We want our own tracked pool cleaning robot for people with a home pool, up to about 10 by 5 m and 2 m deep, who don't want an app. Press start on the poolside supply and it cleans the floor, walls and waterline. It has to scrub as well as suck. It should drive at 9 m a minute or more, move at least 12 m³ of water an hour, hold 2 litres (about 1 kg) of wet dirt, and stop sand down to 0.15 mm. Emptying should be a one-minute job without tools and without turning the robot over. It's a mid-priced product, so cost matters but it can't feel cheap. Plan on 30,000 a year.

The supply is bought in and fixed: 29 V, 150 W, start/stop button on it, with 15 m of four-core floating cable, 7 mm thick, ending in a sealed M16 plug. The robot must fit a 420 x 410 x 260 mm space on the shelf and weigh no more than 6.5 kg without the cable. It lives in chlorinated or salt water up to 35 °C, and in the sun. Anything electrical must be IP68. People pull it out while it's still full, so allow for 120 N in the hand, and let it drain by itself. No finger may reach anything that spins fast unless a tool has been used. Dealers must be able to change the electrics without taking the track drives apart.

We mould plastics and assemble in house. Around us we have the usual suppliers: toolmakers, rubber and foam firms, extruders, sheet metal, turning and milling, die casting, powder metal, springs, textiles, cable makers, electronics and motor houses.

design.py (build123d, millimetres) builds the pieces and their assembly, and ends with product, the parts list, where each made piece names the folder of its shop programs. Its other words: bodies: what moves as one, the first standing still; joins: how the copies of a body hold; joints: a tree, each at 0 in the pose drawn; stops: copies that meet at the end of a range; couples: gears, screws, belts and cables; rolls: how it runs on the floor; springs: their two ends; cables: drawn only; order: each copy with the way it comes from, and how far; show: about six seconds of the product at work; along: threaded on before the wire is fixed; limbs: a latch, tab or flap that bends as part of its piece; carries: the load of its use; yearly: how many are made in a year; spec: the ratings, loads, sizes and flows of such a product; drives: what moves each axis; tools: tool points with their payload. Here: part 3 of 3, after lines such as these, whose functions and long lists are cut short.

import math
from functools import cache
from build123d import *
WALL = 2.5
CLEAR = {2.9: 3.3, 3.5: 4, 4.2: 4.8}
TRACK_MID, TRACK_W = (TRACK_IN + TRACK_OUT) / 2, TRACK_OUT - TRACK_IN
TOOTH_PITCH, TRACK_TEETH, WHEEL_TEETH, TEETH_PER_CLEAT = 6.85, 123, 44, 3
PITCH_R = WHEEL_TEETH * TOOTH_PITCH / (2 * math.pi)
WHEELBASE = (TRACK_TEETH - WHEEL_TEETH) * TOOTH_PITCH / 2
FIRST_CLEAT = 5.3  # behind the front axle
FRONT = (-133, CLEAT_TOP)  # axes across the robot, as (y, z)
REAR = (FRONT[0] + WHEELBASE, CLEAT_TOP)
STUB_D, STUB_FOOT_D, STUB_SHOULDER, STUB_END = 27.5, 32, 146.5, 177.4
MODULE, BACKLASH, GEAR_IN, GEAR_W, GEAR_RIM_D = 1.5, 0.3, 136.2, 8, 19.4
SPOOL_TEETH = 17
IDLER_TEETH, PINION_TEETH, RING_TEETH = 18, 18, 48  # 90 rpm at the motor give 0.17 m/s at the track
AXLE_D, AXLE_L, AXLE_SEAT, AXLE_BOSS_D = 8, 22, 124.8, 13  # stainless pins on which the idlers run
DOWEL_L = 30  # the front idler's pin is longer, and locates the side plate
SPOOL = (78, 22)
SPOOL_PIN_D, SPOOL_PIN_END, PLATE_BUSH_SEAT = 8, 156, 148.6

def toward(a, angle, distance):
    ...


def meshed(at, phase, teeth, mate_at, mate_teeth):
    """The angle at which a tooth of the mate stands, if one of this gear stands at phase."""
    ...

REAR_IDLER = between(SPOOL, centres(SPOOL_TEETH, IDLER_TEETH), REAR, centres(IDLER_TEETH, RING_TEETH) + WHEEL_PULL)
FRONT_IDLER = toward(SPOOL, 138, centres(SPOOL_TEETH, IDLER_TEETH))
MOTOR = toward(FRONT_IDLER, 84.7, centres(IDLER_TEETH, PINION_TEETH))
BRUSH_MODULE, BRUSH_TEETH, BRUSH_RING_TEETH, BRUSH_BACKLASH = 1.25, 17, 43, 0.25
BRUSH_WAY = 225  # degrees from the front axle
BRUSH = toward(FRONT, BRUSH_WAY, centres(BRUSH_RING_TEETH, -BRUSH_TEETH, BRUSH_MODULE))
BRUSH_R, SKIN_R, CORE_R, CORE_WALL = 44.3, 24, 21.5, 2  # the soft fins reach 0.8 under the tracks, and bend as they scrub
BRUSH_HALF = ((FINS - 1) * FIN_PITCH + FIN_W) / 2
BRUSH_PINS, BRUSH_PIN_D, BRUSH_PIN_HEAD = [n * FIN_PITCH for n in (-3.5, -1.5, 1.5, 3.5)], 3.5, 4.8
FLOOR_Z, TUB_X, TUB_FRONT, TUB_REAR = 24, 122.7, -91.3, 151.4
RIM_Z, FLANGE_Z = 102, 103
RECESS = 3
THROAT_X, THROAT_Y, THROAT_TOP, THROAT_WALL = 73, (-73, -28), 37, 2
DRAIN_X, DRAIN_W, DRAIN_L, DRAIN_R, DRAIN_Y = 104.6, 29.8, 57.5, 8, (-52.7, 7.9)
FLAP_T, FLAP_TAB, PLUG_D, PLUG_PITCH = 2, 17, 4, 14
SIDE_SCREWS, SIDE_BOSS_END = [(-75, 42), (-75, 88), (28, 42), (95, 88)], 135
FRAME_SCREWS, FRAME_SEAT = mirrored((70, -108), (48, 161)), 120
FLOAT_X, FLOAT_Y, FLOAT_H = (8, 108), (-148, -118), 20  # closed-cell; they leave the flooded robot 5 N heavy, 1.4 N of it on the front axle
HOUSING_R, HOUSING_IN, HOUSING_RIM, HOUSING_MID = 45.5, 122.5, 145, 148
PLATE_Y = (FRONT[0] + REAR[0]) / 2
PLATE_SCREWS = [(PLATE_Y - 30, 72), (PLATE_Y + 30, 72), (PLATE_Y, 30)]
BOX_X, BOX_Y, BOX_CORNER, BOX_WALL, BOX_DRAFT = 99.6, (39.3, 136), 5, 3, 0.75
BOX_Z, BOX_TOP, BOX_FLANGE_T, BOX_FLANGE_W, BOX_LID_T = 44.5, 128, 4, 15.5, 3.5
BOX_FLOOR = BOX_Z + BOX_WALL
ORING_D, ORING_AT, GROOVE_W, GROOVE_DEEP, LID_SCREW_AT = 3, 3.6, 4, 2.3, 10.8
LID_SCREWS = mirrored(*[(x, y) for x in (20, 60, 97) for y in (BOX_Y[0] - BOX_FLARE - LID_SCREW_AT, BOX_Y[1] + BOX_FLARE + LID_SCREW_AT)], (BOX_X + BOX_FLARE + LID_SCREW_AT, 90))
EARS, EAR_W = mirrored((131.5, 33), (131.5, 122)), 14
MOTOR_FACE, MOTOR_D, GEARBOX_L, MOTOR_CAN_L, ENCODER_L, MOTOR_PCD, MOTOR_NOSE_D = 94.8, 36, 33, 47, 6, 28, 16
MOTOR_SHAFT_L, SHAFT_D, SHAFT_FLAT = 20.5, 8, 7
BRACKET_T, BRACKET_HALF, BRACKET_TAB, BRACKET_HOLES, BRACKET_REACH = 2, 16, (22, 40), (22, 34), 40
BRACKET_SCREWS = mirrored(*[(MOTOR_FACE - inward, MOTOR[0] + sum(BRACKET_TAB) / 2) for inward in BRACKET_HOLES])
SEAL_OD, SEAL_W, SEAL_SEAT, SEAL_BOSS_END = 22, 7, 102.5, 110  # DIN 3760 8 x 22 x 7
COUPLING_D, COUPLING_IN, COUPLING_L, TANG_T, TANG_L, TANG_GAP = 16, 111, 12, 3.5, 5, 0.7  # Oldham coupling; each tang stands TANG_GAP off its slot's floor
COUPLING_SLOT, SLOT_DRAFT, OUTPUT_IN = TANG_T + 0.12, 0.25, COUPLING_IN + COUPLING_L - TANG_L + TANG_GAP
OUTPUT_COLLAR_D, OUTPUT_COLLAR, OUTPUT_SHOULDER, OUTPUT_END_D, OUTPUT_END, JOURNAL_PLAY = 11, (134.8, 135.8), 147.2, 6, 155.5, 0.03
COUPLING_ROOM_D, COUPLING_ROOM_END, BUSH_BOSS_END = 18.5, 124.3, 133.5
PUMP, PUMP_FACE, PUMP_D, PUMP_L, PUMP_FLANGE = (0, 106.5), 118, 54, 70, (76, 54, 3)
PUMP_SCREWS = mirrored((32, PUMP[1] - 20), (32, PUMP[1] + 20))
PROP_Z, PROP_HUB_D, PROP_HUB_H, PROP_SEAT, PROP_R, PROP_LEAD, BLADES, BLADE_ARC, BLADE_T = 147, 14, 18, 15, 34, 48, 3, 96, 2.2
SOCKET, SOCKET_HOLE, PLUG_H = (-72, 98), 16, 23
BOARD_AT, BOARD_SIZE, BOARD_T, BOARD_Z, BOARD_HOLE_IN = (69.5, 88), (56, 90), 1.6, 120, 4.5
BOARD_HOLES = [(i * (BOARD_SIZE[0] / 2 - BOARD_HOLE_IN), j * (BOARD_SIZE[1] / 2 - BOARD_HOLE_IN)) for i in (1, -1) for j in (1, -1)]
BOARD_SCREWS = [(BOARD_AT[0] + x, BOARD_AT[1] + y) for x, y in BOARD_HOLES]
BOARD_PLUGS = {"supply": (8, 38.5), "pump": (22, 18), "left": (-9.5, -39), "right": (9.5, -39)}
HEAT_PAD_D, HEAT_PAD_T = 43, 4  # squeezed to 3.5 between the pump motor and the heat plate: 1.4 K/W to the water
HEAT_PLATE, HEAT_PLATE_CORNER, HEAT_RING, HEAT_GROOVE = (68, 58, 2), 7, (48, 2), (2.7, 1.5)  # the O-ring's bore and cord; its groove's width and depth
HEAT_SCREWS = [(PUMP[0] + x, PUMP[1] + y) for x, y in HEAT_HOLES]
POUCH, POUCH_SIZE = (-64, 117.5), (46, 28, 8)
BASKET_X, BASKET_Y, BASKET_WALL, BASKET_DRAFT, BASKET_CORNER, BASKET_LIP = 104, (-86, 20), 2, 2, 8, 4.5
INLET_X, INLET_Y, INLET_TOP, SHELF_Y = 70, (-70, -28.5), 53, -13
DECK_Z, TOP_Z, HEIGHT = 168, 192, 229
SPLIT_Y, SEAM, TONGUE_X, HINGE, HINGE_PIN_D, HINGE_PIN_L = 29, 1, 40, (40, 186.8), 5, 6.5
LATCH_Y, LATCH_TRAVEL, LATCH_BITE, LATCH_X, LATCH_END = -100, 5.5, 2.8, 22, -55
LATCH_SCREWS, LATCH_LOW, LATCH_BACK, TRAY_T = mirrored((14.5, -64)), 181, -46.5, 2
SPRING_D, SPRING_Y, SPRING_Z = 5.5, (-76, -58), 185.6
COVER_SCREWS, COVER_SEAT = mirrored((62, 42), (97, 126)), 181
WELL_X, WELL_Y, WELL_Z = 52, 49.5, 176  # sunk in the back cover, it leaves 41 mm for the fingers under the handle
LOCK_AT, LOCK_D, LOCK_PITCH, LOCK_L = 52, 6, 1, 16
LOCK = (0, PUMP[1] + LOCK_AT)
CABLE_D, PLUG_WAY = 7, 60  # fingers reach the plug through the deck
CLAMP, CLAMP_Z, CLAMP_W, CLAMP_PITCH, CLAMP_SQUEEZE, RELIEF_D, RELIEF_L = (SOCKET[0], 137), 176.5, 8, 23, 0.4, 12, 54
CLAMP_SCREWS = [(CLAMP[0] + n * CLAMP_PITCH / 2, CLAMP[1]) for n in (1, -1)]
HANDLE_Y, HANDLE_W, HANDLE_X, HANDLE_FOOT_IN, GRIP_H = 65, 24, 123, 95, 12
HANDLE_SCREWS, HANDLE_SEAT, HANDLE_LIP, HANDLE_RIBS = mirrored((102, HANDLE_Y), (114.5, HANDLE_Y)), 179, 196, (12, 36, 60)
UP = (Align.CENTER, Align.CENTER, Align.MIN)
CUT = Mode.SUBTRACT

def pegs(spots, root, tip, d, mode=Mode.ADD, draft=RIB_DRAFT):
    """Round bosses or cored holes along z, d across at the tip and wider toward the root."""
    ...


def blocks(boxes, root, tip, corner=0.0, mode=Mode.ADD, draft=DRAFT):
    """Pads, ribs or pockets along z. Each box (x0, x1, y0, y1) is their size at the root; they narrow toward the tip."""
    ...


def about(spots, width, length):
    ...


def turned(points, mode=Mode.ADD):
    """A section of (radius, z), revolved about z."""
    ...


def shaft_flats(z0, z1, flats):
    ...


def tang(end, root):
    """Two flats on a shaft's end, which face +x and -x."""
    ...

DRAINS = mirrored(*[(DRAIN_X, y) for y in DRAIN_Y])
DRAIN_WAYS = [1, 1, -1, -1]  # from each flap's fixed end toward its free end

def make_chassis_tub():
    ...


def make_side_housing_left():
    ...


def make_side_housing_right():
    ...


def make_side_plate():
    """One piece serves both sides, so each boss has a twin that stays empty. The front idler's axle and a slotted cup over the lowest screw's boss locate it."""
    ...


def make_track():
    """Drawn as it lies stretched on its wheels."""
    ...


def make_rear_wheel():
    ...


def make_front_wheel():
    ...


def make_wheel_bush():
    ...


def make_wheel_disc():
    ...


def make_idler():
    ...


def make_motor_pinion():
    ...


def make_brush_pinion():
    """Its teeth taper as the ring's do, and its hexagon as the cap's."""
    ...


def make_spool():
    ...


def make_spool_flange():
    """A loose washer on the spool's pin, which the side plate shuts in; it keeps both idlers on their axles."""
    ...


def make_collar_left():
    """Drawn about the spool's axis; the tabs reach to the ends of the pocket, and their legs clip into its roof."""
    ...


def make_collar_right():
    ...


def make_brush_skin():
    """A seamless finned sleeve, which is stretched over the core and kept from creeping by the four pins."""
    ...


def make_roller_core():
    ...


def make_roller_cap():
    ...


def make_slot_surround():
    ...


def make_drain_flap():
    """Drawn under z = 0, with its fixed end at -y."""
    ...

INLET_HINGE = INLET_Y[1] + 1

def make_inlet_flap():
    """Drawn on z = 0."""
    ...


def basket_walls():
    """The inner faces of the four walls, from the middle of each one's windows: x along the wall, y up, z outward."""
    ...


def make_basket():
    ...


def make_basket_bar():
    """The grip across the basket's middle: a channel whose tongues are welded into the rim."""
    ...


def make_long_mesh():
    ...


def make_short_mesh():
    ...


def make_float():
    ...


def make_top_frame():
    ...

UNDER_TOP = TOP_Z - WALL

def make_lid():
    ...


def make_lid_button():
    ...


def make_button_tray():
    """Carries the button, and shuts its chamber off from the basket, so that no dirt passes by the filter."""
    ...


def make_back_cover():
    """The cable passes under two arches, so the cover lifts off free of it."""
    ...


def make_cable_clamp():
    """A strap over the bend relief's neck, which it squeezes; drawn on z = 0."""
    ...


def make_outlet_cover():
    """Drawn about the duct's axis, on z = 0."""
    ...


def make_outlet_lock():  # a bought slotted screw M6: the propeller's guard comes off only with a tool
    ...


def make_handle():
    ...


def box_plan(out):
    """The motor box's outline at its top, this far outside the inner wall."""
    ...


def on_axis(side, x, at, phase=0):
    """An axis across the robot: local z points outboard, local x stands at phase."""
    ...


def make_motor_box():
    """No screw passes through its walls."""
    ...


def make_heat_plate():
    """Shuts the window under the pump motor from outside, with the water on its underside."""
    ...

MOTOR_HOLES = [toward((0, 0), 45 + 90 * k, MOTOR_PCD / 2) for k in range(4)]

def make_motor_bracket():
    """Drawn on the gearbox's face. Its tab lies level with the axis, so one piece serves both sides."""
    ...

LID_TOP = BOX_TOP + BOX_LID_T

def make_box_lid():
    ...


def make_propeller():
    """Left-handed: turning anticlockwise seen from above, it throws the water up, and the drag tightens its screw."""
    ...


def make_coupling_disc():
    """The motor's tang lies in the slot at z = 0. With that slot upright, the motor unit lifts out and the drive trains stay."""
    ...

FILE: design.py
def make_output_shaft():
    """It runs in a bush on each side of the motor pinion, and its collar and shoulder lie between their flanges."""
    r, end_r, (low, high) = (SHAFT_D - JOURNAL_PLAY) / 2, (OUTPUT_END_D - JOURNAL_PLAY) / 2, OUTPUT_COLLAR
    with BuildPart() as shaft:
        turned([(0, OUTPUT_IN), (r - 0.5, OUTPUT_IN), (r, OUTPUT_IN + 0.5), (r, low), (OUTPUT_COLLAR_D / 2, low), (OUTPUT_COLLAR_D / 2, high), (r, high), (r, OUTPUT_SHOULDER),
                (end_r, OUTPUT_SHOULDER), (end_r, OUTPUT_END - 0.5), (end_r - 0.5, OUTPUT_END), (0, OUTPUT_END)])
        shaft_flats(high, OUTPUT_END, 2)
        tang(OUTPUT_IN, OUTPUT_IN + TANG_L)
    return shaft.part


def make_control_board():
    with BuildPart() as board:
        with BuildSketch():
            RectangleRounded(*BOARD_SIZE, 2)
            with Locations(*BOARD_HOLES):
                Circle(1.6, mode=CUT)
        extrude(amount=BOARD_T)
    return board.part


# Bought parts

MOTOR_L = GEARBOX_L + MOTOR_CAN_L + ENCODER_L


def make_gear_motor():
    """The gearbox's face lies on z = 0; the six-way socket stands on +x."""
    with BuildPart() as motor:
        pegs([(0, 0)], 0, -GEARBOX_L, MOTOR_D, draft=0)
        chamfer(motor.edges().filter_by(GeomType.CIRCLE), 0.5)
        pegs([(0, 0)], -GEARBOX_L, -GEARBOX_L - MOTOR_CAN_L, MOTOR_D - 0.4, draft=0)
        pegs([(0, 0)], -GEARBOX_L - MOTOR_CAN_L, -MOTOR_L, MOTOR_D - 4, draft=0)
        pegs([(0, 0)], 0, SEAL_SEAT - 0.2 - MOTOR_FACE, MOTOR_NOSE_D, draft=0)
        chamfer(motor.edges().group_by(Axis.Z)[-1], 0.4)
        with Locations((MOTOR_D / 2 - 1, 0, ENCODER_L / 2 - MOTOR_L)):
            Box(8, 15, 5.5)
        pegs(MOTOR_HOLES, 0, -7, 3, CUT, 0)
        pegs([(0, 0)], MOTOR_SHAFT_L, -7, SHAFT_D + 0.1, CUT, 0)
    return motor.part


def make_gear_motor_shaft():
    with BuildPart() as shaft:
        pegs([(0, 0)], -7, MOTOR_SHAFT_L, SHAFT_D, draft=0)
        chamfer(shaft.edges().group_by(Axis.Z)[-1], 0.6)
        tang(MOTOR_SHAFT_L, MOTOR_SHAFT_L - TANG_L)
    return shaft.part


def make_pump_motor():
    """The flange's face lies on z = 0."""
    width, length, thick = PUMP_FLANGE
    with BuildPart() as motor:
        pegs([(0, 0)], -thick, -PUMP_L, PUMP_D, draft=0)
        fillet(motor.edges().group_by(Axis.Z)[0], 3)
        blocks(about([(0, 0)], width, length + 1), 0, -thick, 6, draft=0)
        pegs([(0, 0)], 0, 3, SEAL_OD - 0.1, draft=0)
        blocks(about([(PUMP_D / 2 + 1, 0)], 8, 12), 8 - PUMP_L, 18 - PUMP_L, draft=0)  # two-way socket
        pegs([(x, y - PUMP[1]) for x, y in PUMP_SCREWS], 1, -thick - 1, CLEAR[3.5], CUT, 0)
        pegs([(0, 0)], 4, -20, SHAFT_D + 0.1, CUT, 0)
    return motor.part


PUMP_SHAFT_L = PROP_Z + PROP_SEAT - PUMP_FACE


def make_pump_shaft():
    with BuildPart() as shaft:
        pegs([(0, 0)], -20, PUMP_SHAFT_L, SHAFT_D, draft=0)
        chamfer(shaft.edges().group_by(Axis.Z)[-1], 0.6)
        shaft_flats(PUMP_SHAFT_L - PROP_SEAT - 1, PUMP_SHAFT_L + 1, 1)
        pegs([(0, 0)], PUMP_SHAFT_L, PUMP_SHAFT_L - 10, 3, CUT, 0)
    return shaft.part


def make_shaft_seal():
    r, room, w = SHAFT_D / 2, (SEAL_OD + 0.2 - SHAFT_D) / 2, SEAL_W  # the rubber case is oversize
    ring = [(0.93, 0), (1, 0.1), (1, 0.9), (0.93, 1), (0.76, 1), (0.72, 0.95), (0.72, 0.28)]
    lips = [(0.3, 0.28), (0.25, 0.42), (0.4, 0.6), (0.4, 0.76), (0.3, 0.95), (0.23, 0.95), (0, 0.74), (0, 0.7), (0.205, 0.28), (0, 0.1), (0, 0.04), (0.22, 0)]
    with BuildPart() as seal:
        turned([(r + a * room, b * w) for a, b in ring + lips])
    return seal.part


def make_box_o_ring():
    ((x0, x1, y0, y1),), corner = box_plan(ORING_AT)
    with BuildPart() as ring:
        with BuildSketch(mode=Mode.PRIVATE) as plan:
            with Locations((0, (y0 + y1) / 2)):
                RectangleRounded(x1 - x0, y1 - y0, corner)
        with BuildSketch(Plane((0, y0, 0), z_dir=(1, 0, 0))):
            Circle(ORING_D / 2)
        sweep(path=plan.sketch.wire())
    return ring.part


def flanged_bush(bore, outer, length, flange):
    """The flange's back lies on z = 0, and the sleeve points to +z."""
    with BuildPart() as bush:
        turned([(bore / 2, -0.7), (bore / 2 + 0.3, -1), (flange / 2, -1), (flange / 2, 0), (outer / 2, 0), (outer / 2, length - 1.8), (outer / 2 - 0.45, length - 1), (bore / 2, length - 1)])
    return bush.part


def tapping_screw(d, length):
    with BuildPart() as screw:
        turned([(0, -length), (0.1 * d, -length), (d / 2, 0.8 * d - length), (d / 2, 0), (0.95 * d, 0), (0.95 * d, 0.48 * d), (0.63 * d, 0.83 * d), (0, 0.83 * d)])
        cross_recess(0.83 * d, d)
    return screw.part


def pan_screw(length):
    with BuildPart() as screw:  # ISO 7045 M3
        turned([(0, -length), (1.15, -length), (1.5, 0.36 - length), (1.5, 0), (2.8, 0), (2.8, 1.08), (1.6, 2.4), (0, 2.4)])
        cross_recess(2.4, 3)
    return screw.part


def cross_recess(top, d):
    with Locations((0, 0, top)):
        Box(0.9 * d, 0.2 * d, 0.8 * d, mode=CUT)
        Box(0.2 * d, 0.9 * d, 0.8 * d, mode=CUT)


def tube(outer, bore, length):
    with BuildPart() as piece:
        Cylinder(outer / 2, length, align=UP)
        if bore:
            Cylinder(bore / 2, length, align=UP, mode=CUT)
    return piece.part


def dowel(length):
    with BuildPart() as pin:  # ISO 2338
        Cylinder(AXLE_D / 2, length, align=UP)
        chamfer(pin.edges().filter_by(GeomType.CIRCLE), 0.8)
    return pin.part


def make_brush_pin():
    """A hollow snap rivet: its head bears on z = 0, and its two legs catch inside the core on sloping barbs, so that it can be pulled out."""
    r, grip = BRUSH_PIN_D / 2 - 0.05, SKIN_R - CORE_R + CORE_WALL + 0.15
    with BuildPart() as pin:
        turned([(1.1, 0.6), (1.1, -grip - 2.4), (r - 0.2, -grip - 2.4), (r + 0.45, -grip - 0.6), (r + 0.45, -grip - 0.3), (r, -grip), (r, 0), (BRUSH_PIN_HEAD / 2, 0), (BRUSH_PIN_HEAD / 2 - 0.3, 0.6)])
        blocks(about([(0, 0)], 2 * BRUSH_PIN_D, 1.4), -grip - 3, -0.5, mode=CUT, draft=0)
    return pin.part


def make_cable_socket():
    """The flange lies on z = 0, with its sealing ring; the thread and the solder cups point down."""
    with BuildPart() as socket:
        turned([(0, -14), (5, -14), (5, -11), (SOCKET_HOLE / 2, -11), (SOCKET_HOLE / 2, 0), (12, 0), (12, 3), (9, 3), (9, 12), (6.5, 12), (6.5, 4), (0, 4)])
    return socket.part


def make_cable_plug():  # moulded onto the floating cable; its ring nut screws onto the socket; drawn without that thread
    with BuildPart() as plug:
        turned([(0, 4), (6.45, 4), (6.45, 12), (9, 12), (9, 4), (12, 4), (12, 17), (8, 18.5), (6, PLUG_H), (0, PLUG_H)])
    return plug.part


def thin_nut():
    with BuildPart() as nut:
        with BuildSketch():
            RegularPolygon(10, 6, major_radius=False)
            Circle(SOCKET_HOLE / 2, mode=CUT)
        extrude(amount=4)
    return nut.part


def make_bend_relief():
    """Moulded onto the floating cable. Its neck lies about z = 0 between two collars, which pass a pull to the clamp; the ribbed tail points to +z."""
    r, neck = RELIEF_D / 2, CLAMP_W / 2 + 0.1
    ribs = [(r - deep - 0.04 * z, RELIEF_L - 20 + z) for k in range(5) for deep, z in ((0, 4 * k), (0, 4 * k + 2.4), (0.9, 4 * k + 2.4), (0.9, 4 * k + 4))]
    with BuildPart() as relief:
        turned([(CABLE_D / 2, -neck - 3.5), (r + 2, -neck - 3.5), (r + 2, -neck), (r, -neck), (r, neck), (r + 2, neck), (r + 2, neck + 3.5), (r, neck + 3.5), *ribs, (CABLE_D / 2, RELIEF_L)])
    return relief.part


def o_ring(bore, cord):
    with BuildPart() as ring:
        Torus((bore + cord) / 2, cord / 2)
    return ring.part


def make_desiccant():  # a soft pouch that is larger than its fence; drawn as it lies squeezed in it
    with BuildPart() as pouch:
        Box(*POUCH_SIZE, align=UP)
        fillet(pouch.edges(), 3)
    return pouch.part


# How far each gear is turned, so that the teeth lie in each other's gaps
FRONT_PHASE = math.degrees(FIRST_CLEAT / PITCH_R) - 90
REAR_PHASE = math.degrees((FIRST_CLEAT + 2 * TOOTH_PITCH - WHEELBASE) / PITCH_R) - 90
MOTOR_PHASE = 90  # the motors' tangs stand upright
FRONT_IDLER_PHASE = meshed(MOTOR, MOTOR_PHASE, PINION_TEETH, FRONT_IDLER, IDLER_TEETH)

SPOOL_PHASE = meshed(FRONT_IDLER, FRONT_IDLER_PHASE, IDLER_TEETH, SPOOL, SPOOL_TEETH)
SPOOL_PHASE += round((290 - SPOOL_PHASE) * SPOOL_TEETH / 360) * 360 / SPOOL_TEETH
REAR_IDLER_PHASE = meshed(SPOOL, SPOOL_PHASE, SPOOL_TEETH, REAR_IDLER, IDLER_TEETH)
PINION_SEAT = 120  # the brush pinion sits on its hexagon so far round from the row of pins
BRUSH_PHASE = BRUSH_WAY + ((FRONT_PHASE - BRUSH_WAY) * BRUSH_RING_TEETH / BRUSH_TEETH - PINION_SEAT) % (360 / BRUSH_TEETH)
SIDES = (1, -1)


def down(spots, z):
    return [Location((x, y, z)) for x, y in spots]


def up(spots, z):
    return [Location((x, y, z), (180, 0, 0)) for x, y in spots]


def inboard(side, x, at):
    return on_axis(side, x, at) * Rot(180, 0, 0)


if __name__ == "__main__":
    track, front_wheel, rear_wheel, wheel_bush, wheel_disc, side_plate = make_track(), make_front_wheel(), make_rear_wheel(), make_wheel_bush(), make_wheel_disc(), make_side_plate()
    idler, motor_pinion, spool, spool_flange, roller_cap, drain_flap = make_idler(), make_motor_pinion(), make_spool(), make_spool_flange(), make_roller_cap(), make_drain_flap()
    gear_motor, motor_shaft, output_shaft, seal, foam = make_gear_motor(), make_gear_motor_shaft(), make_output_shaft(), make_shaft_seal(), make_float()
    long_mesh, short_mesh, bracket, coupling_disc = make_long_mesh(), make_short_mesh(), make_motor_bracket(), make_coupling_disc()
    large_screw, medium_screw, small_screw, motor_screw = tapping_screw(4.2, 13), tapping_screw(3.5, 13), tapping_screw(2.9, 9.5), pan_screw(8)
    brush_bush, shaft_bush, end_bush = flanged_bush(12, 14, 9, 20), flanged_bush(8, 10, 10, 15), flanged_bush(6, 8, 8, 12)
    brush_pin, idler_axle, dowel_axle = make_brush_pin(), dowel(AXLE_L), dowel(DOWEL_L)
    roller, walls = on_axis(1, 0, BRUSH, BRUSH_PHASE), basket_walls()
    assembly = Compound(children=[
        make_chassis_tub(),  # Chassis tub-1
        Plane.YZ.location * make_side_housing_left(),  # Side housing left-1
        Plane.YZ.location * make_side_housing_right(),  # Side housing right-1
        *[on_axis(s, 0, (PLATE_Y, FRONT[1]), 90 - 90 * s) * side_plate for s in SIDES],  # Side plate
        *[on_axis(1, s * TRACK_MID, FRONT) * track for s in SIDES],  # Track
        *[on_axis(s, 0, FRONT, FRONT_PHASE) * front_wheel for s in SIDES],  # Front wheel
        *[on_axis(s, 0, REAR, REAR_PHASE) * rear_wheel for s in SIDES],  # Rear wheel
        *[on_axis(s, 0, axle, BRUSH_WAY) * wheel_bush for axle in (FRONT, REAR) for s in SIDES],  # Wheel bush
        *[on_axis(s, 0, axle, BRUSH_WAY) * wheel_disc for axle in (FRONT, REAR) for s in SIDES],  # Wheel disc
        *[on_axis(s, 0, SPOOL, SPOOL_PHASE) * spool for s in SIDES],  # Spool
        *[on_axis(s, 0, SPOOL) * spool_flange for s in SIDES],  # Spool flange
        on_axis(1, 0, SPOOL) * make_collar_left(),  # Collar left-1
        on_axis(1, 0, SPOOL) * make_collar_right(),  # Collar right-1
        *[on_axis(s, 0, at, phase) * idler for at, phase in ((FRONT_IDLER, FRONT_IDLER_PHASE), (REAR_IDLER, REAR_IDLER_PHASE)) for s in SIDES],  # Idler
        *[on_axis(s, 0, MOTOR, MOTOR_PHASE) * motor_pinion for s in SIDES],  # Motor pinion
        roller * make_brush_skin(),  # Brush skin-1
        roller * make_roller_core(),  # Roller core-1
        *[on_axis(s, 0, BRUSH, BRUSH_PHASE) * roller_cap for s in SIDES],  # Roller cap
        *[roller * Location((SKIN_R, 0, z), (0, 90, 0)) * brush_pin for z in BRUSH_PINS],  # Brush pin
        on_axis(1, 0, BRUSH, BRUSH_PHASE + PINION_SEAT) * make_brush_pinion(),  # Brush pinion-1
        *[on_axis(s, HOUSING_IN, BRUSH) * brush_bush for s in SIDES],  # Brush bush
        *[place * shaft_bush for place in [inboard(s, BUSH_BOSS_END, MOTOR) for s in SIDES] + [on_axis(s, PLATE_BUSH_SEAT, SPOOL) for s in SIDES]],  # Shaft bush
        *[on_axis(s, PLATE_BUSH_SEAT, MOTOR) * end_bush for s in SIDES],  # End bush
        *[on_axis(s, AXLE_SEAT, REAR_IDLER) * idler_axle for s in SIDES],  # Idler axle
        *[on_axis(s, AXLE_SEAT, FRONT_IDLER) * dowel_axle for s in SIDES],  # Long idler axle
        make_slot_surround(),  # Slot surround-1
        *[Location((x, y, FLOOR_Z + RECESS), (0, 0, 90 - 90 * way)) * drain_flap for (x, y), way in zip(DRAINS, DRAIN_WAYS)],  # Drain flap
        make_basket(),  # Basket-1
        *[wall * long_mesh for wall in walls[0::2]],  # Long mesh
        *[wall * short_mesh for wall in walls[1::2]],  # Short mesh
        make_basket_bar(),  # Basket bar-1
        Pos(0, 0, INLET_TOP) * make_inlet_flap(),  # Inlet flap-1
        make_motor_box(),  # Motor box-1
        make_box_lid(),  # Box lid-1
        Pos(0, 0, BOX_TOP - GROOVE_DEEP + ORING_D / 2) * make_box_o_ring(),  # Box O-ring-1
        *[on_axis(s, MOTOR_FACE, MOTOR, 90) * gear_motor for s in SIDES],  # Gear motor
        *[on_axis(s, MOTOR_FACE, MOTOR, MOTOR_PHASE - 90) * motor_shaft for s in SIDES],  # Gear motor shaft
        *[on_axis(s, MOTOR_FACE, MOTOR) * bracket for s in SIDES],  # Motor bracket
        *[on_axis(s, COUPLING_IN, MOTOR, MOTOR_PHASE) * coupling_disc for s in SIDES],  # Coupling disc
        *[on_axis(s, 0, MOTOR, MOTOR_PHASE) * output_shaft for s in SIDES],  # Output shaft
        *[place * seal for place in [on_axis(s, SEAL_SEAT, MOTOR) for s in SIDES] + down([PUMP], LID_TOP) + down([PUMP], BOX_TOP - SEAL_W)],  # Shaft seal
        *[on_axis(s, MOTOR_FACE + BRACKET_T, MOTOR) * Pos(at) * motor_screw for s in SIDES for at in MOTOR_HOLES],  # Motor screw
        Pos(*PUMP, PUMP_FACE) * make_pump_motor(),  # Pump motor-1
        Pos(*PUMP, PUMP_FACE) * make_pump_shaft(),  # Pump shaft-1
        Pos(*PUMP, PROP_Z) * make_propeller(),  # Propeller-1
        Pos(*PUMP, PROP_Z + PROP_HUB_H) * pan_screw(10),  # Propeller screw-1
        Location((*BOARD_AT, BOARD_Z), (0, 180, 0)) * make_control_board(),  # Control board-1
        Pos(*PUMP, BOX_Z) * tube(HEAT_PAD_D, 0, HEAT_PAD_T),  # Heat pad-1
        Pos(*PUMP, BOX_Z - HEAT_PLATE[2]) * make_heat_plate(),  # Heat plate-1
        Pos(*PUMP, BOX_Z + HEAT_GROOVE[1] - HEAT_RING[1] / 2) * o_ring(*HEAT_RING),  # Plate O-ring-1
        Pos(*POUCH, BOX_FLOOR) * make_desiccant(),  # Desiccant-1
        Pos(*SOCKET, LID_TOP) * make_cable_socket(),  # Cable socket-1
        Pos(*SOCKET, LID_TOP) * make_cable_plug(),  # Cable plug-1
        Pos(*SOCKET, BOX_TOP - 4) * thin_nut(),  # Lock nut-1
        Location((*CLAMP, CLAMP_Z), (-90, 0, 0)) * make_bend_relief(),  # Bend relief-1
        Pos(*CLAMP, CLAMP_Z) * make_cable_clamp(),  # Cable clamp-1
        *[Pos(s * sum(FLOAT_X) / 2, sum(FLOAT_Y) / 2, FLANGE_Z + WALL + FLOAT_H / 2) * foam for s in SIDES],  # Float
        make_top_frame(),  # Top frame-1
        make_back_cover(),  # Back cover-1
        make_handle(),  # Handle-1
        Location((*PUMP, WELL_Z), (0, 0, 90)) * make_outlet_cover(),  # Outlet cover-1
        Pos(*LOCK, WELL_Z + WALL) * make_outlet_lock(),  # Outlet lock-1
        make_lid(),  # Lid-1
        make_lid_button(),  # Lid button-1
        Location((0, SPRING_Y[0], SPRING_Z), (-90, 0, 0)) * tube(SPRING_D, SPRING_D - 1.1, SPRING_Y[1] - SPRING_Y[0]),  # Button spring-1
        make_button_tray(),  # Button tray-1
        *[on_axis(s, SIDE_BOSS_END + WALL, at) * large_screw for s in SIDES for at in SIDE_SCREWS],  # Housing screw
        *[on_axis(s, HOUSING_MID + WALL, at) * large_screw for s in SIDES for at in PLATE_SCREWS],  # Plate screw
        *[on_axis(s, STUB_END + 2, axle) * large_screw for axle in (FRONT, REAR) for s in SIDES],  # Wheel screw
        *[place * large_screw for place in down(EARS, BOX_TOP)],  # Unit screw
        *[place * large_screw for place in down(FRAME_SCREWS, FRAME_SEAT + WALL)],  # Frame screw
        *[place * large_screw for place in down(HANDLE_SCREWS, HANDLE_SEAT + WALL)],  # Handle screw
        *[place * medium_screw for place in down(LID_SCREWS, LID_TOP)],  # Box screw
        *[place * medium_screw for place in up(PUMP_SCREWS, PUMP_FACE - PUMP_FLANGE[2])],  # Pump screw
        *[place * medium_screw for place in down(BRACKET_SCREWS[0::2] + BRACKET_SCREWS[1::2], MOTOR[1] + BRACKET_T / 2)],  # Bracket screw
        *[place * medium_screw for place in up(HEAT_SCREWS, BOX_Z - HEAT_PLATE[2])],  # Heat plate screw
        *[place * medium_screw for place in down(COVER_SCREWS, COVER_SEAT + 2)],  # Cover screw
        *[place * small_screw for place in up(BOARD_SCREWS, BOARD_Z - BOARD_T)],  # Board screw
        *[place * small_screw for place in up(LATCH_SCREWS, LATCH_LOW - TRAY_T)],  # Button screw
        *[place * small_screw for place in down(CLAMP_SCREWS, CLAMP_Z + WALL)],  # Clamp screw
    ])


def made(folder, material, finish, **more):
    return {"folder": folder, "material": material, "finish": finish, **more}


def bought(name, material, finish, grams, **more):
    return {"bought": name, "material": material, "finish": finish, "grams": grams, **more}


def thread(male, d, pitch, start, end):
    return {"male": male, "d": d, "pitch": pitch, "from": list(start), "to": list(end)}


def copies(name, count, first=1):
    return [f"{name}-{n}" for n in range(first, first + count)]


def put(names, way, travel):
    return {"put": [names] if isinstance(names, str) else names, "from": list(way), "travel": travel}


def hinge(name, at, axis=(1, 0, 0), on="chassis", **more):
    return {"name": name, "type": "hinge", "on": on, "moves": name, "at": list(at), "axis": list(axis), **more}


DARK, GREY, WHITE, BLACK, LIGHT = "#262c3b plastic", "#858b9b rubber", "#e2e5ea plastic", "#0f1113 rubber", "#c4c8d2 plastic"
ACETAL, GLASS_PP, A4 = "acetal (POM)", "PP-GF30", {"material": "stainless steel 316", "finish": "stainless steel"}
GEAR_MOTOR = "planetary gear motor 36 mm, 24 V, 0.9 A, 90 rpm, 1.4 N m, two stages, Hall encoder, hard-chromed stainless shaft with a 3.5 mm tang"
PUMP_MOTOR = "brushed DC motor 54 mm, 24 V, 3.6 A, 65 W, 2800 rpm, ball bearings, thermal cut-out, hard-chromed stainless shaft"
DRIVE_TORQUE = 1.4  # N m; the peaks are what the board's current limits let the motors give
CONNECTOR = "sealed circular connector M16, 4 pins, 10 A, IP68"
NAMES = ((1, "left", 1), (-1, "right", 2))
ABOVE, BELOW = (0, 0, 1), (0, 0, -1)
MESHES = copies("Long mesh", 2) + copies("Short mesh", 2)


VH_PITCH, VH_HEIGHT, XH_PITCH, XH_HEIGHT = 3.96, 11, 2.5, 7  # the board's sockets, JST VH and XH


def cable(d, finish, *way):
    return {"d": d, "finish": finish, "through": [["chassis", list(at), list(heading)] for at, heading in way]}


def on_board(plug, along, height):
    """The mouth of one of the board's sockets, which hang under it."""
    x, y = BOARD_PLUGS[plug]
    return BOARD_AT[0] - x - along, BOARD_AT[1] + y, BOARD_Z - BOARD_T - height


def supply_lead(k, colour):
    """From the socket's solder cups round the front of the pump motor to J1."""
    x, y, z = on_board("supply", VH_PITCH * (k - 1.5), VH_HEIGHT)
    start, out, low = SOCKET[0] - 2.2 * (k - 1.5), 2.2 * (k - 1.5), 91
    return cable(2 - 0.6 * (k > 1), f"{colour} plastic", ((start, SOCKET[1], LID_TOP - 14), BELOW), ((start, SOCKET[1] - 10, low + 10), (0, -1, -1)), ((-36, 73.5 + out, low), (1, 0, 0)), ((x - 20, 73.5 + out, low), (1, 0, 0)),
                 ((x, 96, low), (0, 1, 0)), ((x, y - 14, low), (0, 1, 0)), ((x, y, z), ABOVE))


def motor_cable(side, name, d, colour, pin):
    """From the socket on a gear motor's encoder to J2 or J3, with a loop of slack for lifting the box's lid; pin counts from the middle of the six."""
    start, (x, y, z) = side * (MOTOR_FACE - MOTOR_L + ENCODER_L / 2), on_board(name, XH_PITCH * pin, XH_HEIGHT)
    top, lane, out, back, high = MOTOR[1] + MOTOR_D / 2 + 3, MOTOR[0] - 2 * pin, side * (90 + 2 * pin), side * (78 + 2 * pin), 100
    loop = [((start + side * 13, lane, high), (side, 0, 0)), ((out - side * 22, lane, high), (side, 0, 0)), ((out, 92, high), (0, 1, 0)), ((out, 110, high), (0, 1, 0)), ((out, 128, 82), BELOW),
            (((out + back) / 2, 115, 66), (0, -1, 0)), ((back, 102, 80), ABOVE), ((back, 84, high - 3), (0, -1, 0)), ((back, 70, high - 3), (0, -1, 0))]
    across = [((back + 22, y - pin, high - 3), (1, 0, 0)), ((x - 15, y - pin, high - 3), (1, 0, 0))] if side < 0 else []
    return cable(d, f"{colour} plastic", ((start, lane, top), ABOVE), *loop, *across, ((x, y, z), ABOVE))


def gearing_steps(side, name, n):
    out = (side, 0, 0)
    return [
        put(f"Spool-{n}", out, 90),
        put([f"Idler-{n}", f"Idler-{n + 2}"], out, 50),
        put(f"Spool flange-{n}", out, 50),
        put(f"Output shaft-{n}", out, 65),
        put(f"Motor pinion-{n}", out, 50),
        *([put("Brush pinion-1", out, 50)] if side > 0 else []),
        put([f"Wheel bush-{n}", f"Wheel bush-{n + 2}"], out, 45),
        {"group": f"{name} running gear", "steps": [{"put": [f"Front wheel-{n}", f"Rear wheel-{n}"]}, {"put": [f"Track-{n}"], "in_place": "wound"}]},  # the endless track is stretched over both wheels
        put(f"@{name} running gear", out, 55),
        put([f"Wheel disc-{n}", f"Wheel disc-{n + 2}"], out, 20),
        put([f"Wheel screw-{n}", f"Wheel screw-{n + 2}"], out, 25),
        {"group": f"{name} plate", "steps": [{"put": [f"Side plate-{n}"]}, put([f"Shaft bush-{n + 2}", f"End bush-{n}"], (-side, 0, 0), 15)]},
        put(f"@{name} plate", out, 45),
        put(copies("Plate screw", 3, 3 * n - 2), out, 55),
        put(f"Coupling disc-{n}", (-side, 0, 0), 15),
    ]


product = {
    "name": "Tracked pool cleaning robot",
    "yearly": 30000,
    "pieces": {
        "Chassis tub": made("chassis_tub", "ABS", DARK),
        "Side housing left": made("side_housing_left", "ABS", DARK),
        "Side housing right": made("side_housing_right", "ABS", DARK),
        "Side plate": made("side_plate", "ABS", DARK),
        "Track": made("track", "TPE", GREY, set=True),
        "Front wheel": made("front_wheel", ACETAL, LIGHT),
        "Rear wheel": made("rear_wheel", ACETAL, LIGHT),
        "Wheel bush": made("wheel_bush", "HDPE", WHITE),
        "Wheel disc": made("wheel_disc", "ASA", DARK),
        "Spool": made("spool", ACETAL, WHITE),
        "Spool flange": made("spool_flange", ACETAL, WHITE),
        "Collar left": made("collar_left", ACETAL, WHITE),
        "Collar right": made("collar_right", ACETAL, WHITE),
        "Idler": made("idler", ACETAL, "black plastic"),
        "Motor pinion": made("motor_pinion", ACETAL, "black plastic"),
        "Brush skin": made("brush_skin", "TPE", "#6f7586 plastic"),
        "Roller core": made("roller_core", "PP", "black plastic"),
        "Roller cap": made("roller_cap", ACETAL, WHITE),
        "Brush pinion": made("brush_pinion", ACETAL, WHITE),
        "Slot surround": made("slot_surround", "TPE", BLACK),
        "Drain flap": made("drain_flap", "rubber EPDM", "#191b1e rubber"),
        "Basket": made("basket", "PP", LIGHT),
        "Basket bar": made("basket_bar", "PP", LIGHT),
        "Long mesh": made("long_mesh", "fabric", "white fabric"),
        "Short mesh": made("short_mesh", "fabric", "white fabric"),
        "Inlet flap": made("inlet_flap", "TPE", "#c4c8d2 rubber"),
        "Motor box": made("motor_box", GLASS_PP, "black plastic"),
        "Box lid": made("box_lid", GLASS_PP, "black plastic"),
        "Output shaft": made("output_shaft", "stainless steel 316", "stainless steel"),
        "Coupling disc": made("coupling_disc", "sintered bronze", "bronze"),
        "Motor bracket": made("motor_bracket", "stainless steel 316", "stainless steel"),
        "Heat plate": made("heat_plate", "stainless steel 316", "stainless steel"),
        "Propeller": made("propeller", GLASS_PP, "#e6dcae plastic"),
        "Control board": made("control_board", "FR4", "green"),
        "Float": made("float", "foam", "white foam"),
        "Top frame": made("top_frame", "ASA", DARK),
        "Back cover": made("back_cover", "ASA", LIGHT, threads=[thread(False, LOCK_D, LOCK_PITCH, (*LOCK, WELL_Z), (*LOCK, WELL_Z - LOCK_L))]),
        "Cable clamp": made("cable_clamp", "ASA", DARK),
        "Handle": made("handle", GLASS_PP, DARK),
        "Outlet cover": made("outlet_cover", "ASA", DARK),
        "Outlet lock": bought("slotted pan head screw M6 x 16, nylon", "PA6", WHITE, 0.9, threads=[thread(True, LOCK_D, LOCK_PITCH, (0, 0, 0), (0, 0, -LOCK_L))]),
        "Lid": made("lid", "ASA", LIGHT),
        "Lid button": made("lid_button", ACETAL, DARK),
        "Button tray": made("button_tray", "ASA", DARK),
        "Button spring": made("button_spring", "stainless steel 304", "stainless steel"),
        "Gear motor": bought(GEAR_MOTOR, "steel and zinc", "steel", 360, threads=[thread(False, 3, 0.5, (*at, 0), (*at, -7)) for at in MOTOR_HOLES]),
        "Gear motor shaft": bought(GEAR_MOTOR, "stainless steel 316", "stainless steel", 10),
        "Pump motor": bought(PUMP_MOTOR, "zinc steel", "grey zinc steel", 690),
        "Pump shaft": bought(PUMP_MOTOR, "stainless steel 316", "stainless steel", 25, threads=[thread(False, 3, 0.5, (0, 0, PUMP_SHAFT_L), (0, 0, PUMP_SHAFT_L - 10))]),
        "Shaft seal": bought("rotary shaft seal 8 x 22 x 7, double lip, FKM, stainless spring", "rubber FKM", "black rubber", 5),
        "Box O-ring": bought("O-ring 192 x 3, EPDM, laid in its groove", "rubber EPDM", "black rubber", 5),
        "Plate O-ring": {"bought": "ORING 48x2", "material": "rubber EPDM", "finish": "black rubber"},
        "Brush bush": bought("polymer flange bearing for use under water, 12 x 14 x 9", "filled PPS", "dark grey plastic", 0.75),
        "Shaft bush": bought("polymer flange bearing for use under water, 8 x 10 x 10", "filled PPS", "dark grey plastic", 0.6),
        "End bush": bought("polymer flange bearing for use under water, 6 x 8 x 8", "filled PPS", "dark grey plastic", 0.35),
        "Brush pin": bought("removable hollow snap rivet for a 3.5 hole, grip 4.6, black acetal", ACETAL, "black plastic", 0.06),
        "Cable socket": bought(CONNECTOR, "PA6-GF30", "black plastic", 10, threads=[thread(True, SOCKET_HOLE, 1.5, (0, 0, 0), (0, 0, -11))]),
        "Cable plug": bought(CONNECTOR, "PA6-GF30", WHITE, 12),
        "Bend relief": bought("bend relief with anchor collars, moulded onto the floating cable", "TPU", "black rubber", 5),
        "Lock nut": bought("gland lock nut M16 x 1.5, nylon", "PA6", "black plastic", 1, threads=[thread(False, SOCKET_HOLE, 1.5, (0, 0, 0), (0, 0, 4))]),
        "Desiccant": bought("silica gel pouch 8 g", "paper and silica gel", "#d9b98a paper", 8),
        "Heat pad": bought("thermal gap pad 43 x 4, soft silicone, 3 W/m K", "silicone", "#7f9cc4 rubber", 16),
        "Idler axle": {"bought": "ISO2338 8x22", **A4},
        "Long idler axle": {"bought": "ISO2338 8x30", **A4},
        "Motor screw": {"bought": "ISO7045 M3x8", **A4},  # set with thread locker
        "Propeller screw": {"bought": "ISO7045 M3x10", **A4},  # set with thread locker
        **{f"{use} screw": {"bought": "TAPPING 4.2x13", **A4} for use in ("Housing", "Plate", "Wheel", "Unit", "Frame", "Handle")},
        **{f"{use} screw": {"bought": "TAPPING 3.5x13", **A4} for use in ("Box", "Pump", "Bracket", "Heat plate", "Cover")},
        **{f"{use} screw": {"bought": "TAPPING 2.9x9.5", **A4} for use in ("Board", "Button", "Clamp")},
    },
    "bodies": {
        "chassis": ["Chassis tub-1"],
        **{f"{name} {body}": members for side, name, n in NAMES for body, members in (
            ("drive", [f"Gear motor shaft-{n}", f"Coupling disc-{n}", f"Output shaft-{n}", f"Motor pinion-{n}"]),
            ("front idler", [f"Idler-{n}"]),
            ("spool", [f"Spool-{n}", f"Spool flange-{n}"]),  # the flange is a loose washer that the spool drags round
            ("rear idler", [f"Idler-{n + 2}"]),
            ("rear wheel", [f"Rear wheel-{n}"]),
            ("front wheel", [f"Front wheel-{n}"]))},
        "brush": ["Brush skin-1", "Roller core-1", *copies("Roller cap", 2), *copies("Brush pin", 4), "Brush pinion-1"],
        "propeller": ["Pump shaft-1", "Propeller-1", "Propeller screw-1"],
        "lid": ["Lid-1", *copies("Button screw", 2), "Button tray-1", "Button spring-1"],
        "button": ["Lid button-1"],
    },
    "joins": [
        *[[f"Drain flap-{n}", "Chassis tub-1", "snap"] for n in range(1, 5)],
        ["Slot surround-1", "Chassis tub-1", "snap"],
        ["Inlet flap-1", "Basket-1", "snap"],
        *[[panel, "Basket-1", "overmould"] for panel in MESHES],
        ["Basket bar-1", "Basket-1", "weld"],  # ultrasonic, PP to PP
        # bushes and axles are pressed in, and the next piece along the axis shuts each one in
        *[join for side, name, n in NAMES for join in (
            [f"Collar {name}-1", "Chassis tub-1", "snap"],
            [f"Idler axle-{n}", f"Side housing {name}-1", "press"],
            [f"Long idler axle-{n}", f"Side housing {name}-1", "press"],
            [f"Shaft bush-{n + 2}", f"Side plate-{n}", "press"],
            [f"End bush-{n}", f"Side plate-{n}", "press"],
            [f"Brush bush-{n}", f"Side housing {name}-1", "press"],
            [f"Shaft bush-{n}", f"Side housing {name}-1", "press"],
            [f"Shaft seal-{n}", "Motor box-1", "press"])],
        *[[seal, "Box lid-1", "press"] for seal in copies("Shaft seal", 2, 3)],
        *[[pin, "Roller core-1", "snap"] for pin in copies("Brush pin", 4)],
        ["Desiccant-1", "Motor box-1", "press"],
    ],
    "joints": [
        *[hinge(f"{name} {body}", (side * x, *at)) for side, name, n in NAMES for body, x, at in (
            ("drive", GEAR_IN, MOTOR), ("front idler", GEAR_IN, FRONT_IDLER), ("spool", GEAR_IN, SPOOL), ("rear idler", GEAR_IN, REAR_IDLER), ("rear wheel", TRACK_MID, REAR), ("front wheel", TRACK_MID, FRONT))],
        hinge("brush", (0, *BRUSH)),
        hinge("propeller", (*PUMP, PROP_Z), ABOVE),
        hinge("lid", (0, *HINGE), (-1, 0, 0), range=[0, 100], after={"button": LATCH_TRAVEL}, holds_by="hand"),
        {"name": "button", "type": "slide", "on": "lid", "moves": "button", "at": [0, LATCH_END, UNDER_TOP], "axis": [0, 1, 0], "range": [0, LATCH_TRAVEL]},
    ],
    "stops": [
        {"joint": "lid", "at": 0, "between": ["Lid-1", "Top frame-1"]},
        {"joint": "lid", "at": 100, "between": ["Lid-1", "Handle-1"]},
        {"joint": "button", "at": 0, "between": ["Lid button-1", "Lid-1"]},
        {"joint": "button", "at": LATCH_TRAVEL, "between": ["Lid button-1", "Lid-1"]},
    ],
    "couples": [
        *[couple for side, name, n in NAMES for couple in (
            {"follows": f"{name} front idler", "drive": f"{name} drive", "ratio": -PINION_TEETH / IDLER_TEETH, "between": [f"Idler-{n}", f"Motor pinion-{n}"]},
            {"follows": f"{name} spool", "drive": f"{name} front idler", "ratio": -IDLER_TEETH / SPOOL_TEETH, "between": [f"Spool-{n}", f"Idler-{n}"]},
            {"follows": f"{name} rear idler", "drive": f"{name} spool", "ratio": -SPOOL_TEETH / IDLER_TEETH, "between": [f"Idler-{n + 2}", f"Spool-{n}"]},
            {"follows": f"{name} rear wheel", "drive": f"{name} rear idler", "ratio": -IDLER_TEETH / RING_TEETH, "between": [f"Rear wheel-{n}", f"Idler-{n + 2}"]},
            {"follows": f"{name} front wheel", "drive": f"{name} rear wheel", "between": [f"Front wheel-{n}", f"Rear wheel-{n}"], "belt": f"Track-{n}"})],
        {"follows": "brush", "drive": "left front wheel", "ratio": BRUSH_RING_TEETH / BRUSH_TEETH, "between": ["Brush pinion-1", "Front wheel-1"]},
    ],
    "drives": [
        *[{"joint": f"{name} drive", "by": [f"Gear motor-{n}", f"Gear motor shaft-{n}"], "rated": DRIVE_TORQUE, "peak": 1.8, "speed": 540} for side, name, n in NAMES],
        {"joint": "propeller", "by": ["Pump motor-1", "Pump shaft-1"], "rated": 0.22, "peak": 0.24, "speed": 16800},
    ],
    "limbs": [
        {"name": "inlet flap", "of": "Inlet flap-1", "box": [[-80, -80, -3], [80, INLET_HINGE, 3]], "at": [0, INLET_HINGE, INLET_TOP + FLAP_T / 4], "axis": [-1, 0, 0], "range": [0, 70]},
        *[{"name": f"drain flap {n}", "of": f"Drain flap-{n}", "box": [[-20, FLAP_TAB - DRAIN_L / 2, -3], [20, 35, 1]], "at": [x, y + way * (FLAP_TAB - DRAIN_L / 2), FLOOR_Z + RECESS - FLAP_T / 4], "axis": [-way, 0, 0], "range": [0, 30]}
          for n, (x, y), way in zip(range(1, 5), DRAINS, DRAIN_WAYS)],
    ],
    "springs": [{"copy": "Button spring-1", "from": ["button", [0, SPRING_Y[0], SPRING_Z]], "to": ["lid", [0, SPRING_Y[1], SPRING_Z]]}],
    # Rails. 29 V, 5.2 A: from the poolside supply, whose button cuts it and so stops all drives, by the floating cable, plug, socket and J1. It forks to F1 (4 A, pump) and F2 (2.5 A, all else).
    #   5 V, 0.1 A: from U1, for controller, cable transceiver and encoders. 3.3 V, 5 mA: from U7, for the gyroscope, which sits on the board, as does the thermistor RT1.
    # Left gear motor and its encoder: bridge U3 (limited to 1.16 A) and controller, by J2, a red and a black lead, and a four-core cable. Right gear motor and its encoder: U4 and J3, likewise.
    # Pump motor: switch Q1 (limited to 3.9 A by U8 and U9), by J4 and a red and a black lead. The data pair of the floating cable goes to U6. There are no brakes or fans.
    # All three at their limits take (3.9 + 2 x 1.16) A x 24 V = 149 W, and at their ratings 130 W.
    # U10 measures the whole input behind J1, and the controller holds it to 5 A, 145 W at the supply, by slowing the gear motors before the pump motor.
    "cables": [
        cable(CABLE_D, "#2f62b5 rubber", ((*SOCKET, LID_TOP + PLUG_H), ABOVE), *[((CLAMP[0], y, CLAMP_Z), (0, 1, 0)) for y in (SOCKET[1] + CLAMP_Z - LID_TOP - PLUG_H, CLAMP[1] + RELIEF_L)], ((CLAMP[0], 225, TOP_Z), (0, 1, 1))),
        *[supply_lead(k, colour) for k, colour in enumerate(("red", "black", "white", "yellow"))],
        *[motor_cable(side, name, *lead) for side, name, n in NAMES for lead in ((1.6, "red", 1.5), (1.6, "black", 2.5), (2.6, "grey", -1))],
        *[cable(2, f"{colour} plastic", ((PUMP_D / 2 + 3, PUMP[1] + 2.5 * way, PUMP_FACE - PUMP_L + 18), ABOVE), (on_board("pump", VH_PITCH / 2 * way, VH_HEIGHT), ABOVE)) for way, colour in ((1, "red"), (-1, "black"))],
    ],
    # the robot runs on both tracks, and turns by running them against each other
    "rolls": {"along": [0, -1, 0], "wheels": [["right rear wheel", "Rear wheel-2"]], "driven_by": "right rear wheel"},
    "tools": [{"on": "Basket-1", "at": [0, sum(BASKET_Y) / 2, 80], "payload_kg": 1}],  # a basket of wet leaves and sand, an estimate
    "carries": [{"on": ["Basket-1"], "newtons": 10}],
    "order": [
        {"put": ["Chassis tub-1"]},
        put(copies("Drain flap", 4), BELOW, 20),
        put("Slot surround-1", BELOW, 25),
        put(["Collar left-1", "Collar right-1"], BELOW, 30),
        {"group": "box lid", "steps": [
            {"put": ["Box lid-1"]},
            put(["Shaft seal-3", "Cable socket-1"], ABOVE, 25),
            put(["Shaft seal-4", "Lock nut-1"], BELOW, 20),
            put(["Pump motor-1", "Pump shaft-1"], BELOW, 55),
            put(copies("Pump screw", 4), BELOW, 80),
            put("Control board-1", BELOW, 30),
            put(copies("Board screw", 4), BELOW, 30),
            put("Propeller-1", ABOVE, 25),
            put("Propeller screw-1", ABOVE, 20)]},
        {"group": "motor unit", "steps": [
            {"put": ["Motor box-1"]},
            put("Plate O-ring-1", BELOW, 10),
            put("Heat plate-1", BELOW, 10),
            put(copies("Heat plate screw", 4), BELOW, 20),
            *[step for side, name, n in NAMES for step in (
                {"group": f"{name} motor", "steps": [{"put": [f"Gear motor-{n}", f"Gear motor shaft-{n}"]}, put(f"Motor bracket-{n}", (side, 0, 0), 50), put(copies("Motor screw", 4, 4 * n - 3), (side, 0, 0), 25)]},
                {"put": [f"@{name} motor"], "path": [[side * (BOX_X - 0.5 - MOTOR_FACE - MOTOR_SHAFT_L), 0, 0], [0, 0, 90]]},
                put(copies("Bracket screw", 2, 2 * n - 1), ABOVE, 80),
                put(f"Shaft seal-{n}", (side, 0, 0), 20))],  # greased, over a fitting sleeve, down to its shoulder
            put(["Desiccant-1", "Heat pad-1"], ABOVE, 90),
            put("Box O-ring-1", ABOVE, 10),
            put("@box lid", ABOVE, 90),
            put(copies("Box screw", len(LID_SCREWS)), ABOVE, 20)]},
        {"group": "roller", "steps": [
            {"put": ["Roller core-1"]},
            put("Brush skin-1", (1, 0, 0), 2 * BRUSH_HALF + 10),  # floated on over compressed air
            *[put(f"Roller cap-{n}", (side, 0, 0), 25) for side, name, n in NAMES],
            put(copies("Brush pin", 4), (0, *toward((0, 0), BRUSH_PHASE, 1)), 35)]},
        *[step for side, name, n in NAMES for step in (
            {"group": f"{name} housing", "steps": [{"put": [f"Side housing {name}-1"]}, put(f"Brush bush-{n}", (-side, 0, 0), 20), put([f"Shaft bush-{n}", f"Idler axle-{n}", f"Long idler axle-{n}"], (side, 0, 0), 25)]},
            *([put("@roller", (side, 0, 0), 260)] if side < 0 else []),
            put(f"@{name} housing", (side, 0, 0), 55),
            put(copies("Housing screw", 4, 4 * n - 3), (side, 0, 0), 30))],
        *[step for names in NAMES for step in gearing_steps(*names)],
        put("@motor unit", ABOVE, 100),
        put(copies("Unit screw", 4), ABOVE, 20),
        put(copies("Float", 2), ABOVE, 20),
        put("Top frame-1", ABOVE, 80),
        put(copies("Frame screw", 4), ABOVE, 65),
        put(["Cable plug-1", "Bend relief-1"], ABOVE, 45),
        put("Cable clamp-1", ABOVE, 15),
        put(copies("Clamp screw", 2), ABOVE, 20),
        {"group": "filter", "steps": [
            {"put": MESHES},
            put("Basket-1", BELOW, 140),  # moulded onto the mesh
            put("Inlet flap-1", ABOVE, 135),
            put("Basket bar-1", ABOVE, 15)]},
        put("@filter", ABOVE, 140),
        {"group": "lid", "steps": [
            {"put": ["Lid button-1"]},
            put("Button spring-1", ABOVE, 15),
            put("Lid-1", ABOVE, 40),
            put("Button tray-1", BELOW, 30),
            put(copies("Button screw", 2), BELOW, 30)]},
        {"put": ["@lid"], "path": [[0, LATCH_BITE + 0.8, 0], [0, 0, 40]]},

        put("Back cover-1", ABOVE, 50),
        put(copies("Cover screw", 4), ABOVE, 30),
        put("Outlet cover-1", ABOVE, 15),
        put("Outlet lock-1", ABOVE, 25),
        put("Handle-1", ABOVE, 35),
        put(copies("Handle screw", 4), ABOVE, 60),
    ],
    "show": [
        {"move": {"propeller": 1440, "inlet flap": 60}, "seconds": 0.6},
        {"move": {"left drive": 1080, "right drive": 1080, "propeller": 7200}, "seconds": 1.8, "steady": True},
        {"move": {"left drive": 360, "right drive": 360, "propeller": 10800}, "seconds": 1.1, "steady": True},
        {"move": {"propeller": 11520, "inlet flap": 0, **{f"drain flap {n}": 25 for n in range(1, 5)}}, "seconds": 0.6},
        {"move": {"button": LATCH_TRAVEL}, "seconds": 0.3},
        {"move": {"lid": 95}, "seconds": 1},
        {"move": {"lid": 0}, "seconds": 0.7},
        {"move": {"button": 0}, "seconds": 0.2},
    ],
    "spec": {
        "size": [368, 378, 229], "grams": 5750, "volts": 29,
        "watts": 150, "ip": 68,  # the power is the supply's rating; only the motor unit is sealed, and all else floods
        "flows": [{"of": "water", "bar": 0.05, "in": [0, sum(THROAT_Y) / 2, FLOOR_Z + 5], "out": [20, PUMP[1], WELL_Z - 9], "open": {"inlet flap": 70}, "bore": 30}],
        # estimates: lifted out full of water, and each track's pull on a wall
        "loads": [{"on": "Handle-1", "newtons": 120, "way": [0, 0, 1], "at": [0, HANDLE_Y, HEIGHT - GRIP_H]}, *[{"joint": f"{name} drive", "newton_metres": DRIVE_TORQUE} for side, name, n in NAMES]],
    },
}
